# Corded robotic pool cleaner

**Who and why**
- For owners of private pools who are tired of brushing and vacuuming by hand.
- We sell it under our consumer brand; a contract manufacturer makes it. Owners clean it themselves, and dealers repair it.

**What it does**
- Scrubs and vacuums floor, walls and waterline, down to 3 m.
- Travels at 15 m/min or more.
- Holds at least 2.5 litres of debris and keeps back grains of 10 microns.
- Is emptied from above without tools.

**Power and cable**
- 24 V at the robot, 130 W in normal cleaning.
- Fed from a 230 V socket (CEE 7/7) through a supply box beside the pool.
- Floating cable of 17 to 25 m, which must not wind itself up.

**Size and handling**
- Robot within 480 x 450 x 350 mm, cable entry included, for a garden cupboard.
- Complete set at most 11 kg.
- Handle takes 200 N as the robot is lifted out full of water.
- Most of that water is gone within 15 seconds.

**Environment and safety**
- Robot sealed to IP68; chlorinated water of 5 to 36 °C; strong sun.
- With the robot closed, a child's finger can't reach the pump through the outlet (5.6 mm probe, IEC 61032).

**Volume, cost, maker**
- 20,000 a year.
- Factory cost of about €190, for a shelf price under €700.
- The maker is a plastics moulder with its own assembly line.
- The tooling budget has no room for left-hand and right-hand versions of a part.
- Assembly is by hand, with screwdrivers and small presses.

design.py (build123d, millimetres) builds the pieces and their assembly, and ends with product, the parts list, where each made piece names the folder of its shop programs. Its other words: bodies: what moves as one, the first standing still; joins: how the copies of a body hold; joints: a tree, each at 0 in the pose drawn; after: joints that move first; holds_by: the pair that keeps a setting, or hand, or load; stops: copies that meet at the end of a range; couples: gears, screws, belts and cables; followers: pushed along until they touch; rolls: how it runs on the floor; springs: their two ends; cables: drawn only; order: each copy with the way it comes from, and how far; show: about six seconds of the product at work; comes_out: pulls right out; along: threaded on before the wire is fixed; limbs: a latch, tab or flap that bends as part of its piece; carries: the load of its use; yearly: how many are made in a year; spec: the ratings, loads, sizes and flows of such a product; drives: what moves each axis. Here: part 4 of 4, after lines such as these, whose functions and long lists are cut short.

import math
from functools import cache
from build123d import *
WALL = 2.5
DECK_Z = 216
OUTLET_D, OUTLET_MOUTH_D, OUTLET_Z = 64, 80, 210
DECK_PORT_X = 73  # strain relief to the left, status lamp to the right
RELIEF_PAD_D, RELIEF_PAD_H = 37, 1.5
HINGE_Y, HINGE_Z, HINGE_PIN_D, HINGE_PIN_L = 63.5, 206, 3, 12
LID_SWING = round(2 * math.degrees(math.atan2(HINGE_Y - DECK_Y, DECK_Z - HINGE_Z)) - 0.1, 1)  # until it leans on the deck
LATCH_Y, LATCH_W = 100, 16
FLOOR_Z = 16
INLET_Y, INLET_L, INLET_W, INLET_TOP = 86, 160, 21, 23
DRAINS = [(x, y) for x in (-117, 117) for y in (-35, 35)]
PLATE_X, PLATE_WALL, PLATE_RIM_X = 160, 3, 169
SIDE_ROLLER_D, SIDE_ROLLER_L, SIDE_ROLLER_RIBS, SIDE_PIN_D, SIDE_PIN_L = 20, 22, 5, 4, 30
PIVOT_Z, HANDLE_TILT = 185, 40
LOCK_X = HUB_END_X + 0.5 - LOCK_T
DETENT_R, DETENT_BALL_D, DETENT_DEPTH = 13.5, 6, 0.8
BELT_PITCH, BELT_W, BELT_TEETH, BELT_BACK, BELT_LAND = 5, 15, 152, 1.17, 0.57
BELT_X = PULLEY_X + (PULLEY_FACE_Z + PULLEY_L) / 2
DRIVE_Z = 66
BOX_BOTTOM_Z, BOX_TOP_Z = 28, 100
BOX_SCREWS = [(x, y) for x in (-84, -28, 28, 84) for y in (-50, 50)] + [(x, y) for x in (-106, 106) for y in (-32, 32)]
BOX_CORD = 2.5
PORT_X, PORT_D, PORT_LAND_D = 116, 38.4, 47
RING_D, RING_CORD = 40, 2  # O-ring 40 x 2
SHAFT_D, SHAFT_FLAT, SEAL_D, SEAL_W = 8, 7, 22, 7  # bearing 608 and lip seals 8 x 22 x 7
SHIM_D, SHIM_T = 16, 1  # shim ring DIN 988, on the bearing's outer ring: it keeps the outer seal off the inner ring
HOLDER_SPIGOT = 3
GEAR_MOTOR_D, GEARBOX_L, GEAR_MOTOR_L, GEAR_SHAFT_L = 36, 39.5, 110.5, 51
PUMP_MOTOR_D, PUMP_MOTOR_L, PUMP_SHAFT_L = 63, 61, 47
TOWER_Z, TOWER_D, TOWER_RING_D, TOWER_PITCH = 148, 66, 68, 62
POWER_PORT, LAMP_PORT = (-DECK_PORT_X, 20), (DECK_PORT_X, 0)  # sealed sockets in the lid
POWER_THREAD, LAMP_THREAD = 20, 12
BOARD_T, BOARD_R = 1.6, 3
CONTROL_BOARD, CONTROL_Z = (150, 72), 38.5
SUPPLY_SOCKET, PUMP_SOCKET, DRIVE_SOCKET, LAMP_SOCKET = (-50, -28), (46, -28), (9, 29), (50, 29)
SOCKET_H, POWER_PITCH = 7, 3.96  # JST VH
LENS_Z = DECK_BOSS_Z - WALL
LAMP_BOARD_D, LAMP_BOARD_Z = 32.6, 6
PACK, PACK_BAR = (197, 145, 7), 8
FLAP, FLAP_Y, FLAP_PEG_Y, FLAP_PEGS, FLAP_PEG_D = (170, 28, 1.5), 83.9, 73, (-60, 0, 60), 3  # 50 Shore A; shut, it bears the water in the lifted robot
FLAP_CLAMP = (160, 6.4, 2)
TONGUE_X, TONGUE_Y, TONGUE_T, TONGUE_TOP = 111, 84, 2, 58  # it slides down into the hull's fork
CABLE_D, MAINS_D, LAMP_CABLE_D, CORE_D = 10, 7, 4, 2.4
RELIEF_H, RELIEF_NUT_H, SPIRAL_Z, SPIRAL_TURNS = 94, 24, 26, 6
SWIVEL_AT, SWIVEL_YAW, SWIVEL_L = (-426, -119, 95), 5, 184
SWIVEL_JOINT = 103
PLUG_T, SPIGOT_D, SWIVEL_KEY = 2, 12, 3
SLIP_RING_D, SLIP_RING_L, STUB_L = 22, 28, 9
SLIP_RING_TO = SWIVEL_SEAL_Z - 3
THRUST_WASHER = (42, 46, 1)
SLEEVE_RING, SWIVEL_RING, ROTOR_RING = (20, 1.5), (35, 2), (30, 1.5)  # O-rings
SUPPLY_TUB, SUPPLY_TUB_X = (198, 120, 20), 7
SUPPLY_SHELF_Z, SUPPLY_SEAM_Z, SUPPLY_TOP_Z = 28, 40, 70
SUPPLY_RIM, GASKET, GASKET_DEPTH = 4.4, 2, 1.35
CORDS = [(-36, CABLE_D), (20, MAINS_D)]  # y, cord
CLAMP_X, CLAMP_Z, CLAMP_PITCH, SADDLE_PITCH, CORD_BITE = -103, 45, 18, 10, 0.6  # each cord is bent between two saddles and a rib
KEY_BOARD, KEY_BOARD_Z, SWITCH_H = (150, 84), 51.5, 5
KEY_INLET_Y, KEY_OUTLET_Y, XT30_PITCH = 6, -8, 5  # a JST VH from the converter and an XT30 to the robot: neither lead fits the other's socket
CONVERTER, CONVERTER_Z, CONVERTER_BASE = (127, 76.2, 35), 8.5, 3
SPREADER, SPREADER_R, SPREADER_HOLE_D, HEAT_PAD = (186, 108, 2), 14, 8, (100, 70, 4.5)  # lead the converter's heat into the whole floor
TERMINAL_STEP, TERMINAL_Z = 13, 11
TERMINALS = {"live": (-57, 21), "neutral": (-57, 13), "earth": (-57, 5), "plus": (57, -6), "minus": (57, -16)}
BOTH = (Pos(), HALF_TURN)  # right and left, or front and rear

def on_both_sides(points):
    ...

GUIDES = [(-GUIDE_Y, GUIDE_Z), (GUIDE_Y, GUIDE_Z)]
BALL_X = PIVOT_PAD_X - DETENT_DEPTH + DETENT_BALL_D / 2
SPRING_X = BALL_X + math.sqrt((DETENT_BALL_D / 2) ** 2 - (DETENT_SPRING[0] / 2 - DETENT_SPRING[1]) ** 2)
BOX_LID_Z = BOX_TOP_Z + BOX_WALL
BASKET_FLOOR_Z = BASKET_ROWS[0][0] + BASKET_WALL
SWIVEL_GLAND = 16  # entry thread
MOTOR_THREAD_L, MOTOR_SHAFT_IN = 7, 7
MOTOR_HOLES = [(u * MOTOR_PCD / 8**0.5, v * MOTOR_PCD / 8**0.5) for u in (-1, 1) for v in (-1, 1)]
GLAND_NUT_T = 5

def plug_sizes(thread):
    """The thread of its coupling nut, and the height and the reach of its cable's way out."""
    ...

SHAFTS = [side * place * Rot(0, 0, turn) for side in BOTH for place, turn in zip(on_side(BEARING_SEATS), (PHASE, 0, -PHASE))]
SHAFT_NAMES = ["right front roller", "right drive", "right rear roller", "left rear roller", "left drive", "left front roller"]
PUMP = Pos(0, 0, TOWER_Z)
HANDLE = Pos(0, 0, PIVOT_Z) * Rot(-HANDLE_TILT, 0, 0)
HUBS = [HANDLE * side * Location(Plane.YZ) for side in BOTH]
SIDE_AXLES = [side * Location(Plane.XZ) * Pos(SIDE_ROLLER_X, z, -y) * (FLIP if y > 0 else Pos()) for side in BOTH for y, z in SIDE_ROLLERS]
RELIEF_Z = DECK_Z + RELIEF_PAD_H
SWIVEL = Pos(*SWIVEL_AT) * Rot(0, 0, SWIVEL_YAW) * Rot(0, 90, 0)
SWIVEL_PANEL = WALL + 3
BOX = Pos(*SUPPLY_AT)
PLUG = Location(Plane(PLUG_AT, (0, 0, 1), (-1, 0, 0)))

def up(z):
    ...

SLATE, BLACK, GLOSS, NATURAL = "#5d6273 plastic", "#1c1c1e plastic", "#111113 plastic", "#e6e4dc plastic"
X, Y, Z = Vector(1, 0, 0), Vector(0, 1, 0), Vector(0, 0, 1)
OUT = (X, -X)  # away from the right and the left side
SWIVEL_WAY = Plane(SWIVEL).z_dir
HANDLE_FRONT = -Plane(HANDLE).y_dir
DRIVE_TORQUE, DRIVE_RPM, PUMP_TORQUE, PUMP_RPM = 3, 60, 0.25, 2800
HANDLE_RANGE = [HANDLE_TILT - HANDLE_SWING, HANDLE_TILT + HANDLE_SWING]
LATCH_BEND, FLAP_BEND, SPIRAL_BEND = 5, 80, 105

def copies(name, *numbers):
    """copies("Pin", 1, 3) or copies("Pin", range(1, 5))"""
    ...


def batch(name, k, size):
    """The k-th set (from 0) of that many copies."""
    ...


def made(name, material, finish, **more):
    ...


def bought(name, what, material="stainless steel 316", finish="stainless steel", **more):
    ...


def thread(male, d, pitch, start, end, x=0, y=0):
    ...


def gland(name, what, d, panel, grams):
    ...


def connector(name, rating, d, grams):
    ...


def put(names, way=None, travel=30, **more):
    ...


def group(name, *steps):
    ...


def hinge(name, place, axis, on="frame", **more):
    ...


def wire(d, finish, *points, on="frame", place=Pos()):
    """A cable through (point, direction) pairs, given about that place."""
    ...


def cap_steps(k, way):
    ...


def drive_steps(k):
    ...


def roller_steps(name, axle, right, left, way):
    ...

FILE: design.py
def side_steps(k):
    n, way = k + 1, OUT[k]
    return [group(f"side plate {n}", put(f"Side plate-{n}"), *[put([f"Plate bearing outer ring-{j}", f"Plate bearing inner ring-{j}"], -way, 15) for j in range(3 * k + 1, 3 * k + 4)],
                  put(batch("Guide pin", k, 2), way, 15)),
            put(f"@side plate {n}", way, 60), put(batch("Side plate screw", k, 7), way), put(batch("Pulley", k, 3), way), put(batch("Guide wheel", k, 2), way), put(f"Belt-{n}", way),
            put(batch("Retainer", k, 3), way, 15), put(batch("Roller screw", k, 2) + [f"Adaptor screw, thread lock-{n}"], way),
            group(f"lower cover {n}", put(f"Lower cover-{n}"), put(batch("Side roller", k, 2), way), *[put(f"Side roller pin-{2 * k + j}", Y * way.X * (2 * j - 3), 35) for j in (1, 2)]),
            put(f"@lower cover {n}", way, 40), put(batch("Lower cover screw", k, 4), way)]


def filter_steps(k):
    n, turn = k + 1, 1 - 2 * k
    return [group(f"filter {n}", put(f"Filter basket-{n}"), put(f"Inlet flap-{n}", Z, 170), put(f"Flap clamp-{n}", Z, 170),
                  *[put(f"Filter mesh-{2 * k + j}", path=[Y * turn * 5, Z * 120]) for j in (1, 2)], put([f"Pleated pack-{n}", f"Pack frame-{n}"], path=[Z * 20, -Y * turn * 3, Z * 150]), put(f"Filter cover-{n}", Z, 40)),
            put(f"@filter {n}", Z, 200), put(f"Filter lid-{n}", Z, 60, turn={"at": [0, -turn * HINGE_Y, HINGE_Z], "axis": -X * turn, "angle": 90}), put(f"Hinge pin-{n}", X, 20), put(f"Hinge pin-{5 - n}", -X, 20)]


def handle_steps(k):
    n, way = k + 1, OUT[k]
    return [put(f"Detent ball-{n}", way, 45), put(f"Detent spring-{n}", way, 40), put(f"Handle lock-{n}", way, 50),
            group(f"upper cover {n}", put(f"Upper cover-{n}"), put(f"Float-{n}", -way, 50)), put(f"@upper cover {n}", way, 50), put(batch("Upper cover screw", k, 2), way, 50)]


def sleeve_steps(n, way):
    return [group(f"sleeve {n}", put(f"Swivel sleeve-{n}"), put(f"Sleeve O-ring-{n}", -way, 35)), put(f"@sleeve {n}", way, 40), put(f"Swivel gland-{n}", way, 45), put(f"Swivel gland nut-{n}", -way, 80)]


ENDS = ("front", "rear")
SIDES = ("right", "left")
CAP_NAMES = ["Seal cap-1", "Seal cap-2", "Pump cap-1"]
ROLLER_NAMES = [SHAFT_NAMES[k] for k in (0, 2, 3, 5)]
GUIDE_NAMES = ["right front guide", "right rear guide", "left rear guide", "left front guide"]
SIDE_ROLLER_NAMES = [name.replace("guide", "side roller") for name in GUIDE_NAMES]
LATCHES = [(f"{ENDS[k]} lid latch {j + 1}", k + 1, side) for k in (0, 1) for j, side in enumerate((1, -1))]
ON_SHAFT = {name: copies("Pulley", k + 1) + copies("Retainer", k + 1) + copies("Plate bearing inner ring", k + 1) for k, name in enumerate(SHAFT_NAMES)}
MOTOR_THREADS = [thread(False, 3, 0.5, 0, -MOTOR_THREAD_L, x, y) for x, y in MOTOR_HOLES]
GEAR_MOTOR = "planetary gear motor 36 mm, 24 V, 60 rpm, 3 N m, 1.5 A, 100:1, Hall encoder, long shaft"  # its long stainless shaft is made and ground to order, as is the pump motor's
PUMP_MOTOR = "brushless DC motor 63 mm with built-in driver, 24 V, 75 W, 2800 rpm, 0.25 N m, 3.9 A, current limit 7.8 A"
SPIRAL_GLAND = "spiral cable gland M20 x 1.5, cable 7 to 13 mm, nylon, IP68"
SLIP_RING = "capsule slip ring 22 x 28 mm, 2 x 10 A, without flange, with a flat on its stub"
FILTER_PANEL = "pleated filter panel {} x {} x {}, 5 micron polyester in a plastic frame".format(*PACK)
MAINS_PLUG = "splash-proof mains plug to CEE 7/7, 250 V 10 A, on a 1.5 m rubber cord H05RN-F 3 x 1 mm2"
GREY_CABLE, RED, BLUE, DARK = "#8f898b rubber", "red rubber", "blue rubber", "black rubber"
BOARD_TOP = CONTROL_Z + BOARD_T
FLAP_ROOT_Y = FLAP_PEG_Y + FLAP_CLAMP[1] / 2 + 1.5
COIL_AT, COIL_R, COIL_TURNS, COIL_PITCH = (-364, 1), 123, 5, 11.5

SHEATH_X, SWIVEL_SHEATH = CLAMP_X + 10, SWIVEL_JOINT + 25  # where the cords' sheaths end
SLACK = [((-136, -1, 133), (-0.6, -1, 0)), ((-140, -30, 137), (0.3, -1, 0.2)), ((-122, -52, 145), (1, -0.5, 0.4)), ((-87, -49, 157), (1, 0.7, 0.4)),
         ((-70, -16, 175), (-0.1, 1, 0.7))]  # a turn of cable between the plug and the strain relief


def coil():
    """The spare cable, from its top turn down to the floor."""
    steps = 8 * COIL_TURNS - 2
    angles = [math.radians(270 + 45 * k) for k in range(steps + 1)]
    return [((COIL_AT[0] + COIL_R * math.cos(a), COIL_AT[1] + COIL_R * math.sin(a), CABLE_D / 2 + COIL_PITCH * (steps - k) / 8), (-math.sin(a), math.cos(a), -COIL_PITCH / (math.tau * COIL_R)))
            for k, a in enumerate(angles)]


def on_swivel(z):
    return (SWIVEL * up(z)).position


def on_box(x, y, z):
    return (BOX * Pos(x, y, z)).position


def in_plug(port, thread, side):
    _, high, reach = plug_sizes(thread)
    return port[0] + side * (reach - 10), port[1], BOX_LID_Z + high


def inner_wires():
    """The cores and leads inside the robot, the swivel and the supply box, long enough for the shell, the box's lid and the supply's top to be lifted and unplugged."""
    socket, board = BOARD_TOP + SOCKET_H, (6 - KEY_BOARD[0] / 2, KEY_BOARD_Z + BOARD_T + 4)
    terminal = {name: ((SUPPLY_TUB_X + x, y, CONVERTER_Z + TERMINAL_Z), -Z) for name, (x, y) in TERMINALS.items()}
    motor_plug, tail = (PORT_X - HOLDER_SPIGOT - GEAR_MOTOR_L + 5, GEAR_MOTOR_D / 2 - 1, DRIVE_Z), BOX_TOP_Z - GLAND_NUT_T - 0.5
    wires = [wire(4, DARK, (motor_plug, Y), ((*DRIVE_SOCKET, DRIVE_Z - 12), -Z), ((*DRIVE_SOCKET, socket), -Z), place=side) for side in BOTH]
    wires += [wire(CORE_D, DARK, ((*LAMP_SOCKET, socket), Z), ((LAMP_SOCKET[0] + 12, LAMP_SOCKET[1] + 2, 66), (1, 0, 0.8)), ((DECK_PORT_X + 3, 22, 82), (0, -1, 0.7)), ((DECK_PORT_X, 8, 87), -Y), ((*LAMP_PORT, tail), Z)),
              wire(LAMP_CABLE_D, DARK, (in_plug(LAMP_PORT, LAMP_THREAD, 1), X), ((104, 0, 128), X), ((130, 22, 136), (0, 1, 0.25)), ((104, 44, 148), (-1, 0, 0.25)), ((78, 22, 166), (-0.25, -0.8, 0.55)),
                   ((DECK_PORT_X, 0, LENS_Z - 3), Z), ((DECK_PORT_X, 0, LENS_Z + LAMP_BOARD_Z), Z))]
    for pole, colour, side in (("plus", RED, -1), ("minus", DARK, 1)):
        u, outlet = side * POWER_PITCH / 2, KEY_OUTLET_Y - side * XT30_PITCH / 2
        wires += [
            wire(CORE_D, colour, ((POWER_PORT[0] + u, POWER_PORT[1], tail), -Z), ((u - 74, 12, 86.5), -Y), ((u - 77, -14, 86), (-0.3, -1, -0.1)), ((u - 84, -29, 74), -Z), ((-68, -30, 63 + u), X),
                 ((SUPPLY_SOCKET[0] + u, SUPPLY_SOCKET[1], socket), -Z)),
            wire(CORE_D, colour, ((PUMP_MOTOR_D / 2 - 1, u, TOWER_Z - PUMP_MOTOR_L + 4), X), ((66, u - 24, 88), (1, -0.3, 0)), ((82 + u, -29, 75), -Z), ((65, -30, 63 - u), -X),
                 ((PUMP_SOCKET[0] + u, PUMP_SOCKET[1], socket), -Z)),
            wire(CORE_D, colour, ((0.7 * u, 0, SLIP_RING_TO + STUB_L), Z), ((u, 0, SWIVEL_SHEATH), Z), on="swivel", place=SWIVEL * Rot(0, 0, 90)),
            wire(CORE_D, colour, ((board[0], KEY_INLET_Y - u, board[1]), -X), ((u - 87, 24, 56), Y), ((-66, 49 - u, 50), X), ((-20, 48 - u, 38), X), ((46, 46 - u, 34), X), ((68 - u, 24, 34), -Y),
                 ((SUPPLY_TUB_X + TERMINALS[pole][0] + 2, TERMINALS[pole][1] + 14, 34 + u), -Y), terminal[pole], place=BOX),
            wire(CORE_D, colour, ((SHEATH_X, CORDS[0][0] - u, SUPPLY_SEAM_Z), X), ((-50, -48 - u, 47), X), ((-37 + u, -36, 47), Y), ((-50, -24 + u, 47), -X), ((-80, -24 + u, 48), -X), ((u - 90, -16, 52.5), (0, 0.9, 0.45)),
                 ((-80, outlet, board[1]), X), ((board[0], outlet, board[1]), X), place=BOX)]
    # the earth core takes the long way, so that it is the last to come taut
    for core, colour, u, way in (("live", "brown rubber", 2, []), ("neutral", BLUE, 0, []), ("earth", "#9bb52f rubber", -2, [((-80, 6, 37), (0.2, -1, -0.2))])):
        wires.append(wire(CORE_D, colour, ((SHEATH_X, CORDS[1][0] + u, SUPPLY_SEAM_Z), X), *way, ((-66, TERMINALS[core][1] - 8 * len(way), 36), X), terminal[core], place=BOX))
    return wires


product = {
    "name": "Corded robotic pool cleaner",
    "yearly": 20000,
    "pieces": dict([
        made("Hull", "ABS", BLACK), made("Top shell", "ASA", SLATE), made("End panel", "PC", GLOSS), made("Filter lid", "PC", "#3a3638 plastic"),
        made("Side plate", "PP-GF30", BLACK), made("Lower cover", "ASA", BLACK), made("Upper cover", "ASA", BLACK), made("Float", "foam", "white foam"),
        made("Side label", "PET", "white plastic"), made("Side roller", "acetal (POM)", "#9a9a9c plastic"), made("Ballast", "stainless steel 316", "stainless steel"),
        made("Drain valve", "silicone", "black rubber"), made("Scraper", "TPE", "dark grey rubber"),
        made("Handle", "ASA", SLATE), made("Handle cover", "ASA", SLATE), made("Handle lock", "acetal (POM)", "#b2d14e plastic"), made("Detent spring", "stainless steel 304", "stainless steel"),
        made("Wheel", "acetal (POM)", BLACK), made("Tyre", "foam", "#55555a rubber"), made("Roller tube", "ABS", "grey plastic"), made("Brush skin", "TPE", "#a9a9ab rubber"),
        made("Roller axle", "stainless steel 316", "stainless steel"), made("Pulley", "acetal (POM)", NATURAL), made("Retainer", "acetal (POM)", NATURAL),
        made("Guide wheel", "acetal (POM)", NATURAL), made("Guide pin", "stainless steel 316", "stainless steel"), made("Drive adaptor", "stainless steel 316", "stainless steel"),
        made("Motor box", "PC-ABS", BLACK), made("Motor box lid", "PC-ABS", BLACK), made("Motor holder", "PBT-GF30", BLACK), made("Seal cap", "PBT-GF30", BLACK), made("Pump cap", "PBT-GF30", BLACK), made("Pump guard", "PBT-GF30", BLACK),
        made("Pump flange", "aluminium A380", "black paint"), made("Impeller", "PP-GF30", BLACK), made("Duct", "ABS", BLACK), made("Outlet grille", "PP", BLACK),
        made("Lamp lens", "PC", "#c9c9c9 plastic"), made("Lamp board", "FR4", "green"), made("Control board", "FR4", "green"), made("Keypad board", "FR4", "green"),
        made("Filter basket", "PP", "grey plastic"), made("Filter cover", "PP", "grey plastic"), made("Filter mesh", "felt", "white fabric"),
        made("Inlet flap", "silicone", "white rubber"), made("Flap clamp", "PP", "grey plastic"),
        made("Swivel housing", "acetal (POM)", GLOSS), made("Swivel rotor", "PBT-GF30", GLOSS), made("Swivel collar", "acetal (POM)", GLOSS), made("Swivel sleeve", "ASA", GLOSS),
        made("Slip ring holder", "ABS", BLACK), made("Slip ring driver", "acetal (POM)", NATURAL),
        made("Supply base", "PC-ABS V0", BLACK), made("Supply top", "PC-ABS V0", BLACK), made("Keypad", "silicone", "#dfeaea rubber"),
        made("Keypad frame", "PC-ABS V0", BLACK), made("Cord clamp", "PC-ABS V0", BLACK), made("Heat spreader", "aluminium 5052-H32", "aluminium"),
        made("Overlay", "PET", "#46545e plastic"), made("Supply label", "PET", "#c4c4c4 plastic"),
        *[bought(name + " screw", "TAPPING 4.2x13") for name in ("Side plate", "Lower cover", "Roller", "Box foot", "Box lid", "Supply")],
        bought("Drive cap screw", "TAPPING 4.2x19"), bought("Pump flange screw", "TAPPING 4.2x25"),
        *[bought(name + " screw", "TAPPING 2.9x9.5") for name in ("Upper cover", "Handle", "Duct", "Lamp", "Control board", "Keypad board", "Converter", "Cord clamp")],
        bought("Motor screw, thread lock", "ISO7045 M3x8"), *[bought(name + " screw, thread lock", "ISO7045 M4x10") for name in ("Adaptor", "Impeller")],
        bought("Hinge pin", f"grooved pin {HINGE_PIN_D} x {HINGE_PIN_L}, stainless steel, ISO 8741", grams=0.7),
        bought("Side roller pin", f"grooved pin {SIDE_PIN_D} x {SIDE_PIN_L}, stainless steel, grooved at one end", grams=3),
        bought("Detent ball", f"BALL {DETENT_BALL_D}"), bought("Seal shim", f"shim ring {SHIM_D} x {SEAL_D} x {SHIM_T}, DIN 988, stainless steel", grams=1.4),
        *[bought(f"Plate bearing {part} ring", "BEARING 6902") for part in ("inner", "outer")], *[bought(f"Cap bearing {part} ring", "BEARING 608") for part in ("inner", "outer")],
        *[bought(name + " O-ring", f"ORING {bore}x{RING_CORD}", "rubber EPDM", DARK) for name, bore in (("Holder", RING_D), ("Cap", RING_D), ("Tower", TOWER_RING_D))],
        *[bought(name + " O-ring", "ORING {}x{}".format(*size), "rubber EPDM", DARK) for name, size in (("Sleeve", SLEEVE_RING), ("Swivel", SWIVEL_RING), ("Rotor", ROTOR_RING))],
        bought("Box O-ring", f"O-ring 172 x {BOX_CORD}, EPDM", "rubber EPDM", DARK, grams=3),
        *[bought(name + " seal", f"rotary shaft seal {d} x {SEAL_D} x {SEAL_W}, type A, FKM, stainless spring", "rubber FKM", DARK, grams=5) for name, d in (("Shaft", SHAFT_D), ("Swivel", SPIGOT_D))],
        bought("Thrust washer", "PTFE washer {} x {} x {}".format(*THRUST_WASHER), "PTFE", "white plastic", grams=0.6),
        bought("Belt", f"timing belt HTD 5M, 5 mm pitch, {BELT_W} wide, endless, {BELT_TEETH * BELT_PITCH} long, polyurethane with aramid cords", "TPU", DARK, grams=39, flexible=True),
        bought("Gear motor", GEAR_MOTOR, "steel and zinc", "zinc steel", grams=410, threads=MOTOR_THREADS), bought("Gear motor shaft", GEAR_MOTOR, grams=22),
        bought("Pump motor", PUMP_MOTOR, "steel", "zinc steel", grams=750, threads=MOTOR_THREADS),
        bought("Pump motor shaft", PUMP_MOTOR, grams=20, threads=[thread(False, 4, 0.7, PUMP_SHAFT_L, PUMP_SHAFT_L - 10)]),
        *connector("Power", "2 poles, 15 A, for 10 mm cable", POWER_THREAD, 12), *connector("Lamp", "2 poles, 3 A, for 4 mm cable", LAMP_THREAD, 3),
        *gland("Swivel gland", "IP68 nylon cable gland M16 x 1.5, long thread, for 10 mm cable", SWIVEL_GLAND, SWIVEL_PANEL, 8),
        *gland("Strain relief", SPIRAL_GLAND, 20, WALL + RELIEF_PAD_H, 14), bought("Relief spiral", SPIRAL_GLAND, "PA6", BLACK, grams=8),
        bought("Lamp potting", "polyurethane potting resin", "resin", "black plastic", grams=7),
        bought("Pleated pack", FILTER_PANEL, "felt", "white fabric", grams=17), bought("Pack frame", FILTER_PANEL, "PP", "white plastic", grams=28),
        bought("Slip ring stator", SLIP_RING, "ABS", BLACK, grams=18), bought("Slip ring rotor", SLIP_RING, "ABS", BLACK, grams=4),
        bought("Converter", "enclosed power supply 230 V to 27 V, cooled through its base, 200 W, 330 W for 5 s, 93% efficient, isolated, with mains fuse and thermal cut-out, 127 x 76.2 x 35",
               "aluminium", "aluminium", grams=480),
        bought("Heat pad", "thermal gap pad {} x {} x {}, 3 W/mK, adhesive on one side".format(*HEAT_PAD), "silicone", "grey rubber", grams=85),
        *[bought(name + " gasket", f"self-adhesive EPDM sponge strip {GASKET} x {GASKET}", "foam", "black foam", grams=grams) for name, grams in (("Long", 0.5), ("Short", 0.05))],
        bought("Cable sleeve", "cord grip grommet with bend guard for 10 mm cable", "rubber EPDM", DARK, grams=9),
        bought("Mains sleeve", "cord grip grommet with bend guard for 7 mm cord", "rubber EPDM", DARK, grams=5),
        bought("Mains plug", MAINS_PLUG, "PVC", BLACK, grams=150), bought("Plug pin", MAINS_PLUG, "brass", "nickel", grams=3),
    ]),
    "bodies": {
        "frame": ["Hull-1"],
        **{f"{side} drive": ON_SHAFT[f"{side} drive"] + [f"{name}-{n}" for name in ("Gear motor shaft", "Cap bearing inner ring", "Drive adaptor", "Adaptor screw, thread lock")] for n, side in enumerate(SIDES, 1)},
        # each axle floats in both halves of its roller, and is counted with the right one
        **{name: ON_SHAFT[name] + [f"{part}-{n}" for part in ("Wheel", "Tyre", "Roller tube", "Brush skin", "Roller screw")] + copies("Roller axle", n)[:n <= 2] for n, name in enumerate(ROLLER_NAMES, 1)},
        **{name: copies("Guide wheel", n) for n, name in enumerate(GUIDE_NAMES, 1)},
        **{name: copies("Side roller", n) for n, name in enumerate(SIDE_ROLLER_NAMES, 1)},
        "impeller": ["Impeller-1", "Impeller screw, thread lock-1", "Pump motor shaft-1", "Cap bearing inner ring-3"],
        "handle": ["Handle-1", "Handle cover-1", *batch("Handle screw", 0, 6), *copies("Handle lock", 1, 2), *copies("Detent spring", 1, 2)],
        **{f"{side} detent": copies("Detent ball", n) for n, side in enumerate(SIDES, 1)},
        **{f"{end} lid": [f"Filter lid-{n}", *copies("Hinge pin", n, 5 - n)] for n, end in enumerate(ENDS, 1)},
        **{f"{end} filter": [f"{name}-{n}" for name in ("Filter basket", "Filter cover", "Pleated pack", "Pack frame", "Inlet flap", "Flap clamp")] + batch("Filter mesh", n - 1, 2) for n, end in enumerate(ENDS, 1)},
        "spiral": ["Relief spiral-1"],
        "swivel": ["Swivel rotor-1", "Slip ring rotor-1", "Slip ring driver-1", "Rotor O-ring-1", "Swivel sleeve-2", "Sleeve O-ring-2", "Swivel gland-2", "Swivel gland nut-2"],
    },
    "joins": [
        *[[f"Plate bearing outer ring-{n}", f"Side plate-{(n + 2) // 3}", "press"] for n in range(1, 7)],
        *[[part, cap, "press"] for n, cap in enumerate(CAP_NAMES, 1) for part in (f"Cap bearing outer ring-{n}", *batch("Shaft seal", n - 1, 2))],
        *[[f"{part}-{n}", f"{seat}-{n}", "press"] for n in range(1, 5) for part, seat in (("Tyre", "Wheel"), ("Roller tube", "Wheel"), ("Brush skin", "Roller tube"))],
        *[[f"Side roller pin-{n}", f"Lower cover-{(n + 1) // 2}", "press"] for n in range(1, 5)],
        *[[f"Hinge pin-{n}", f"Filter lid-{min(n, 5 - n)}", "press"] for n in range(1, 5)],
        *[[f"Filter mesh-{n}", f"Filter basket-{(n + 1) // 2}", "weld"] for n in range(1, 5)],  # a hot tool melts the basket's frame into the fibres
        *[[f"{part}-{n}", f"{seat}-{n}", how] for n in (1, 2) for part, seat, how in (("Filter cover", "Filter basket", "snap"), ("Flap clamp", "Filter basket", "weld"), ("Float", "Upper cover", "press"))],
        *[[f"Handle lock-{n}", seat, "snap"] for n in (1, 2) for seat in ("Handle-1", "Top shell-1")],
        *[[part, "Hull-1", "snap"] for part in batch("Drain valve", 0, len(DRAINS)) + ["Scraper-1"]],
        ["Outlet grille-1", "Top shell-1", "snap"], ["Lamp potting-1", "Lamp lens-1", "glue"], ["Lamp potting-1", "Lamp board-1", "glue"],
        ["Side label-1", "Lower cover-1", "glue"], ["Supply label-1", "Supply base-1", "glue"], ["Overlay-1", "Supply top-1", "glue"],
        ["Long gasket-1", "Supply base-1", "glue"], ["Short gasket-1", "Supply base-1", "glue"], ["Heat pad-1", "Heat spreader-1", "glue"],
        *[[f"Pleated pack-{n}", f"Pack frame-{n}", "weld"] for n in (1, 2)],  # as the panel is sold
        ["Swivel collar-1", "Swivel housing-1", "snap"], ["Slip ring stator-1", "Slip ring holder-1", "glue"], ["Swivel seal-1", "Slip ring holder-1", "press"],
        ["Slip ring holder-1", "Swivel housing-1", "press"], ["Slip ring driver-1", "Swivel rotor-1", "press"],  # both are keyed and trapped too
    ],
    "joints": [
        *[hinge(name, place.position, X) for name, place in zip(SHAFT_NAMES, [place * up(PLATE_X) for place in SHAFTS])],
        *[hinge(name, (place * up(BELT_X)).position, X) for name, place in zip(GUIDE_NAMES, on_both_sides(GUIDES))],
        *[hinge(name, place.position, Y) for name, place in zip(SIDE_ROLLER_NAMES, SIDE_AXLES)],
        hinge("impeller", PUMP.position, Z),
        hinge("handle", HANDLE.position, X, range=HANDLE_RANGE, holds_by=["Detent ball-1", "Top shell-1"]),
        *[{"name": f"{side} detent", "type": "slide", "on": "handle", "moves": f"{side} detent", "at": (hub * Pos(0, -DETENT_R, BALL_X)).position, "axis": way, "range": [0, 1.2]}
          for side, hub, way in zip(SIDES, HUBS, OUT)],
        hinge("front lid", [0, -HINGE_Y, HINGE_Z], -X, range=[0, LID_SWING], holds_by="hand"),
        hinge("rear lid", [0, HINGE_Y, HINGE_Z], X, range=[0, LID_SWING], holds_by="hand", after={"handle": 2 * HANDLE_TILT}),
        *[{"name": f"{end} filter", "type": "slide", "on": "frame", "moves": f"{end} filter", "at": [0, side * TONGUE_Y, INLET_TOP], "axis": Z, "range": [0, 200], "comes_out": True, "holds_by": "hand",
           "after": {**({"handle": 2 * HANDLE_TILT} if side > 0 else {}), f"{end} lid": LID_SWING}} for end, side in zip(ENDS, (-1, 1))],
        hinge("spiral", [-DECK_PORT_X, 0, RELIEF_Z + SPIRAL_Z], X, range=[0, SPIRAL_BEND], flexes="Relief spiral-1"),  # the handle bows it over its whole length
        hinge("swivel", on_swivel(SWIVEL_JOINT), SWIVEL_WAY),
    ],
    "stops": [
        *[{"joint": "handle", "at": angle, "between": ["Handle-1", "Upper cover-1"]} for angle in HANDLE_RANGE],
        *[{"joint": f"{end} lid", "at": angle, "between": [f"Filter lid-{n}", "Top shell-1"]} for n, end in enumerate(ENDS, 1) for angle in (0, LID_SWING)],
        *[{"joint": f"{end} filter", "at": 0, "between": [f"Filter basket-{n}", "Hull-1"]} for n, end in enumerate(ENDS, 1)],
    ],
    "couples": [
        *[{"follows": SHAFT_NAMES[3 * k + j], "drive": f"{side} drive", "between": [f"Pulley-{3 * k + j + 1}", f"Pulley-{3 * k + 2}"], "belt": f"Belt-{k + 1}"} for k, side in enumerate(SIDES) for j in (0, 2)],
        *[{"follows": GUIDE_NAMES[2 * k + j], "drive": f"{side} drive", "between": [f"Guide wheel-{2 * k + j + 1}", f"Pulley-{3 * k + 2}"], "belt": f"Belt-{k + 1}", "crossed": True}
          for k, side in enumerate(SIDES) for j in (0, 1)],
    ],
    "limbs": [
        *[{"name": name, "of": f"Filter lid-{n}", "box": [[min(side * x for x in (126, 133)), -LATCH_Y - LATCH_W, 190], [max(side * x for x in (126, 133)), LATCH_W - LATCH_Y, 207]],
           "at": (BOTH[n - 1] * Pos(side * 130, -LATCH_Y, 208)).position, "axis": Plane(BOTH[n - 1]).y_dir * side, "range": [0, LATCH_BEND]} for name, n, side in LATCHES],
        *[{"name": f"{end} flap", "of": f"Inlet flap-{n}", "box": [[-FLAP[0], -FLAP[1], -1], [FLAP[0], FLAP_Y - FLAP_ROOT_Y, FLAP[2] + 1]],
           "at": (turn * Pos(0, -FLAP_ROOT_Y, BASKET_FLOOR_Z + FLAP[2] / 2)).position, "axis": -Plane(turn).x_dir, "range": [0, FLAP_BEND]} for n, (end, turn) in enumerate(zip(ENDS, BOTH), 1)],
    ],
    "followers": [
        *[{"joint": f"{side} detent", "between": [f"Detent ball-{n}", "Top shell-1"], "toward": -1} for n, side in enumerate(SIDES, 1)],
        *[{"joint": name, "between": [name, "Top shell-1"], "toward": -1} for name, *_ in LATCHES],
        {"joint": "spiral", "between": ["Relief spiral-1", "Handle cover-1"], "toward": -1},
    ],
    "springs": [{"copy": f"Detent spring-{n}", "from": ["handle", (hub * Pos(0, -DETENT_R, LOCK_X)).position], "to": [f"{side} detent", (hub * Pos(0, -DETENT_R, SPRING_X)).position]}
                for n, (side, hub) in enumerate(zip(SIDES, HUBS), 1)],
    "drives": [
        *[{"joint": f"{side} drive", "by": [f"Gear motor-{n}", f"Gear motor shaft-{n}"], "rated": DRIVE_TORQUE, "peak": 4, "speed": 6 * DRIVE_RPM} for n, side in enumerate(SIDES, 1)],
        {"joint": "impeller", "by": ["Pump motor-1", "Pump motor shaft-1"], "rated": PUMP_TORQUE, "peak": 0.5, "speed": 6 * PUMP_RPM},
    ],
    "rolls": {"along": -Y, "wheels": [[name, f"Tyre-{n}"] for n, name in enumerate(ROLLER_NAMES, 1)], "driven_by": "right front roller"},
    # Rails. 230 V: mains plug -> converter (own fuse and thermal cut-out; protective earth to its earth terminal).
    # 27 V, 5.4 A in use, 7 A with all three motors at their rating and 12 A for the second in which all are at their peak: converter -> keypad board J1 (JST VH) -> 10 A slow fuse
    # -> output switch Q1, which the power key opens (the stop) -> J2 (XT30) -> floating cable, 2 x 1.5 mm2 -> slip ring -> power plug and socket -> control board J1.
    # The cable's 0.4 to 0.6 ohm leave the robot 24 V in use and 23 V at 7 A; at light load the controller holds the gear motors to 24 V by their duty.
    # 5 V on the keypad board (keys, lamps, timer); 5 V (gate driver, status lamp) and 3.3 V (controller, inertial sensor, encoders) on the control board, each from its own regulator.
    # Control board: J2 pump motor, 3.9 A, switched on and off by transistor Q1, with a shunt and its amplifier U8; J3 and J4 gear motors, 1.5 A each and 2.1 A at most, by DRV8871 bridges,
    # with their Hall encoders; J5 status lamp, by Q2.
    "cables": [
        {"d": CABLE_D, "finish": GREY_CABLE, "through": [
            *[["frame", p, way] for p, way in ((in_plug(POWER_PORT, POWER_THREAD, -1), -X), *SLACK, ((-DECK_PORT_X, 0, DECK_Z - 8), Z), ((-DECK_PORT_X, 0, RELIEF_Z + RELIEF_H), Z),
                                                ((-148, 0, 382), -X), ((-224, 0, 306), -Z), ((-224, 0, 170), -Z), ((-208, -62, SWIVEL_AT[2] + 2), -Y))],
            *[["swivel", on_swivel(z), -SWIVEL_WAY] for z in (SWIVEL_L, SWIVEL_SHEATH)]]},
        wire(CABLE_D, GREY_CABLE, (on_swivel(SLIP_RING_TO - SLIP_RING_L), -SWIVEL_WAY), (on_swivel(-10), -SWIVEL_WAY), ((-478, -100, 82), (-0.1, 1, -0.5)), ((-440, -84, 66), (1, -0.6, -0.2)), *coil(),
             ((-466, -130, CABLE_D / 2), (0.15, -1, 0)), ((-420, -290, 10), (0.45, -1, 0.05)), ((-322, -380, 22), (1, -0.25, 0.1)), (on_box(-160, CORDS[0][0], SUPPLY_SEAM_Z), X),
             (on_box(SHEATH_X, CORDS[0][0], SUPPLY_SEAM_Z), X)),
        wire(MAINS_D, DARK, ((PLUG * up(66)).position, -X), ((-60, -240, 8), -X), ((-170, -244, 16), (-1, -0.1, 0.1)), ((-226, -298, 30), -Y), (on_box(-150, CORDS[1][0], SUPPLY_SEAM_Z), X),
             (on_box(SHEATH_X, CORDS[1][0], SUPPLY_SEAM_Z), X)),
        *inner_wires(),
    ],
    "order": [
        put("Hull-1"), put(batch("Drain valve", 0, len(DRAINS)) + ["Scraper-1"], -Z, 15), put("Ballast-1", Z, 120),
        group("motor box", put("Motor box-1"), put("Control board-1", Z, 80), put(batch("Control board screw", 0, 4), Z, 80), *drive_steps(0), *drive_steps(1), put("Box O-ring-1", Z, 10),
              group("box lid", put("Motor box lid-1"), put(["Power socket-1", "Lamp socket-1"], Z, 20), put(["Power socket nut-1", "Lamp socket nut-1"], -Z, 15),
                    group("pump", put("Pump flange-1"), put("Tower O-ring-1", -Z, 10), put(["Pump motor-1", "Pump motor shaft-1"], -Z, 55), put(batch("Motor screw, thread lock", 2, 4), Z, 55)),
                    put("@pump", Z, 70), cap_steps(3, Z), put("@cap 3", Z, 50), put("Pump guard-1", Z, 50), put(batch("Pump flange screw", 0, 4), Z),
                    put("Impeller-1", Z), put("Impeller screw, thread lock-1", Z)),
              put("@box lid", Z), put(batch("Box lid screw", 0, len(BOX_SCREWS)), Z)),
        # the box's foot screws are tightened last, once the side plates' noses have centred it
        put("@motor box", Z, 120), put(batch("Box foot screw", 0, 4), -Z), put("Drive adaptor-1", X), put("Drive adaptor-2", -X), put("End panel-1", -Y), put("End panel-2", Y),
        put(["Power plug-1", "Lamp plug-1"], Z, 20),  # they hang on the top shell's cables
        group("top", put("Top shell-1"), put("Duct-1", -Z, 120), put(batch("Duct screw", 0, 2), -Z, 120),
              group("lamp", put("Lamp lens-1"), put("Lamp board-1", -Z, 15), put("Lamp potting-1", in_place="poured")), put("@lamp", -Z, 130), put(batch("Lamp screw", 0, 2), -Z, 120),
              put(["Strain relief-1", "Relief spiral-1"], Z, 20), put("Strain relief nut-1", -Z, 120)),
        put("@top", Z, 120), put("Outlet grille-1", Z, 20),
        *roller_steps("front roller", 1, 1, 4, -Y), *roller_steps("rear roller", 2, 2, 3, Y), *side_steps(0), *side_steps(1), *filter_steps(0), *filter_steps(1),
        group("handle", put("Handle-1"), put("Handle cover-1", HANDLE_FRONT), put(batch("Handle screw", 0, 6), -HANDLE_FRONT)), put("@handle", Plane(HANDLE).z_dir, 80),
        *handle_steps(0), *handle_steps(1), put("Side label-1", X, 10),
        group("swivel", put("Swivel housing-1"), *sleeve_steps(1, -SWIVEL_WAY),
              group("slip ring", put("Slip ring holder-1"), put("Swivel O-ring-1", -SWIVEL_WAY, 25), put(["Slip ring stator-1", "Slip ring rotor-1"], -SWIVEL_WAY), put("Swivel seal-1", SWIVEL_WAY, 15)),
              put("@slip ring", SWIVEL_WAY, 45),
              group("swivel rotor", put("Swivel rotor-1"), put("Thrust washer-1", SWIVEL_WAY, 55), put("Swivel collar-1", SWIVEL_WAY, 75), *sleeve_steps(2, SWIVEL_WAY),
                    group("driver", put("Slip ring driver-1"), put("Rotor O-ring-1", SWIVEL_WAY, 15)), put("@driver", -SWIVEL_WAY)),
              put("@swivel rotor", SWIVEL_WAY)),
        put("@swivel", Z, 60),
        group("supply", put("Supply base-1"), put(["Long gasket-1", "Short gasket-1"], Z, 10), put("Heat spreader-1", Z, 50), put("Heat pad-1", Z, 50), put("Converter-1", Z, 50),
              put(batch("Converter screw", 0, 4), Z, 50), put(["Cable sleeve-1", "Mains sleeve-1"], Z), put("Cord clamp-1", Z, 50), put(batch("Cord clamp screw", 0, 4), Z),
              group("supply top", put("Supply top-1"), put("Keypad-1", -Z, 40), put("Keypad frame-1", -Z, 40), put("Keypad board-1", -Z), put(batch("Keypad board screw", 0, 5), -Z), put("Overlay-1", Z, 10)),
              put("@supply top", Z), put(batch("Supply screw", 0, 4), -Z, 50), put("Supply label-1", -Y)),
        put("@supply", Z, 80), put(["Mains plug-1", "Plug pin-1", "Plug pin-2"], Z, 50),
    ],
    "show": [
        {"move": {"impeller": 1440}, "seconds": 0.6, "steady": True},
        {"move": {"right drive": 360, "left drive": 360, "impeller": 4320}, "seconds": 2, "steady": True},
        {"move": {"right drive": 0, "left drive": 0, "impeller": 7200}, "seconds": 2, "steady": True},
        {"move": {"front lid": LID_SWING}, "seconds": 0.8}, {"move": {"front filter": 120}, "seconds": 0.8},
    ],
    # lifted out of the pool, full of water
    "carries": [{"on": ["Handle-1"], "newtons": 200, "way": [0, 0, 1]}],
    "spec": {"grams": 9500, "volts": 24, "watts": 130, "ip": 68, "depth_m": 3, "use": "wet, outdoor", "celsius": [5, 36],
             # the pump sucks, through a body that is flooded all round
             "flows": [{"of": "water", "bar": 0.05, "in": [0, side * INLET_Y, FLOOR_Z + 1], "out": [0, OUTLET_D / 4, OUTLET_Z + 1], "open": {f"{end} flap": FLAP_BEND}} for end, side in zip(ENDS, (-1, 1))]},
}
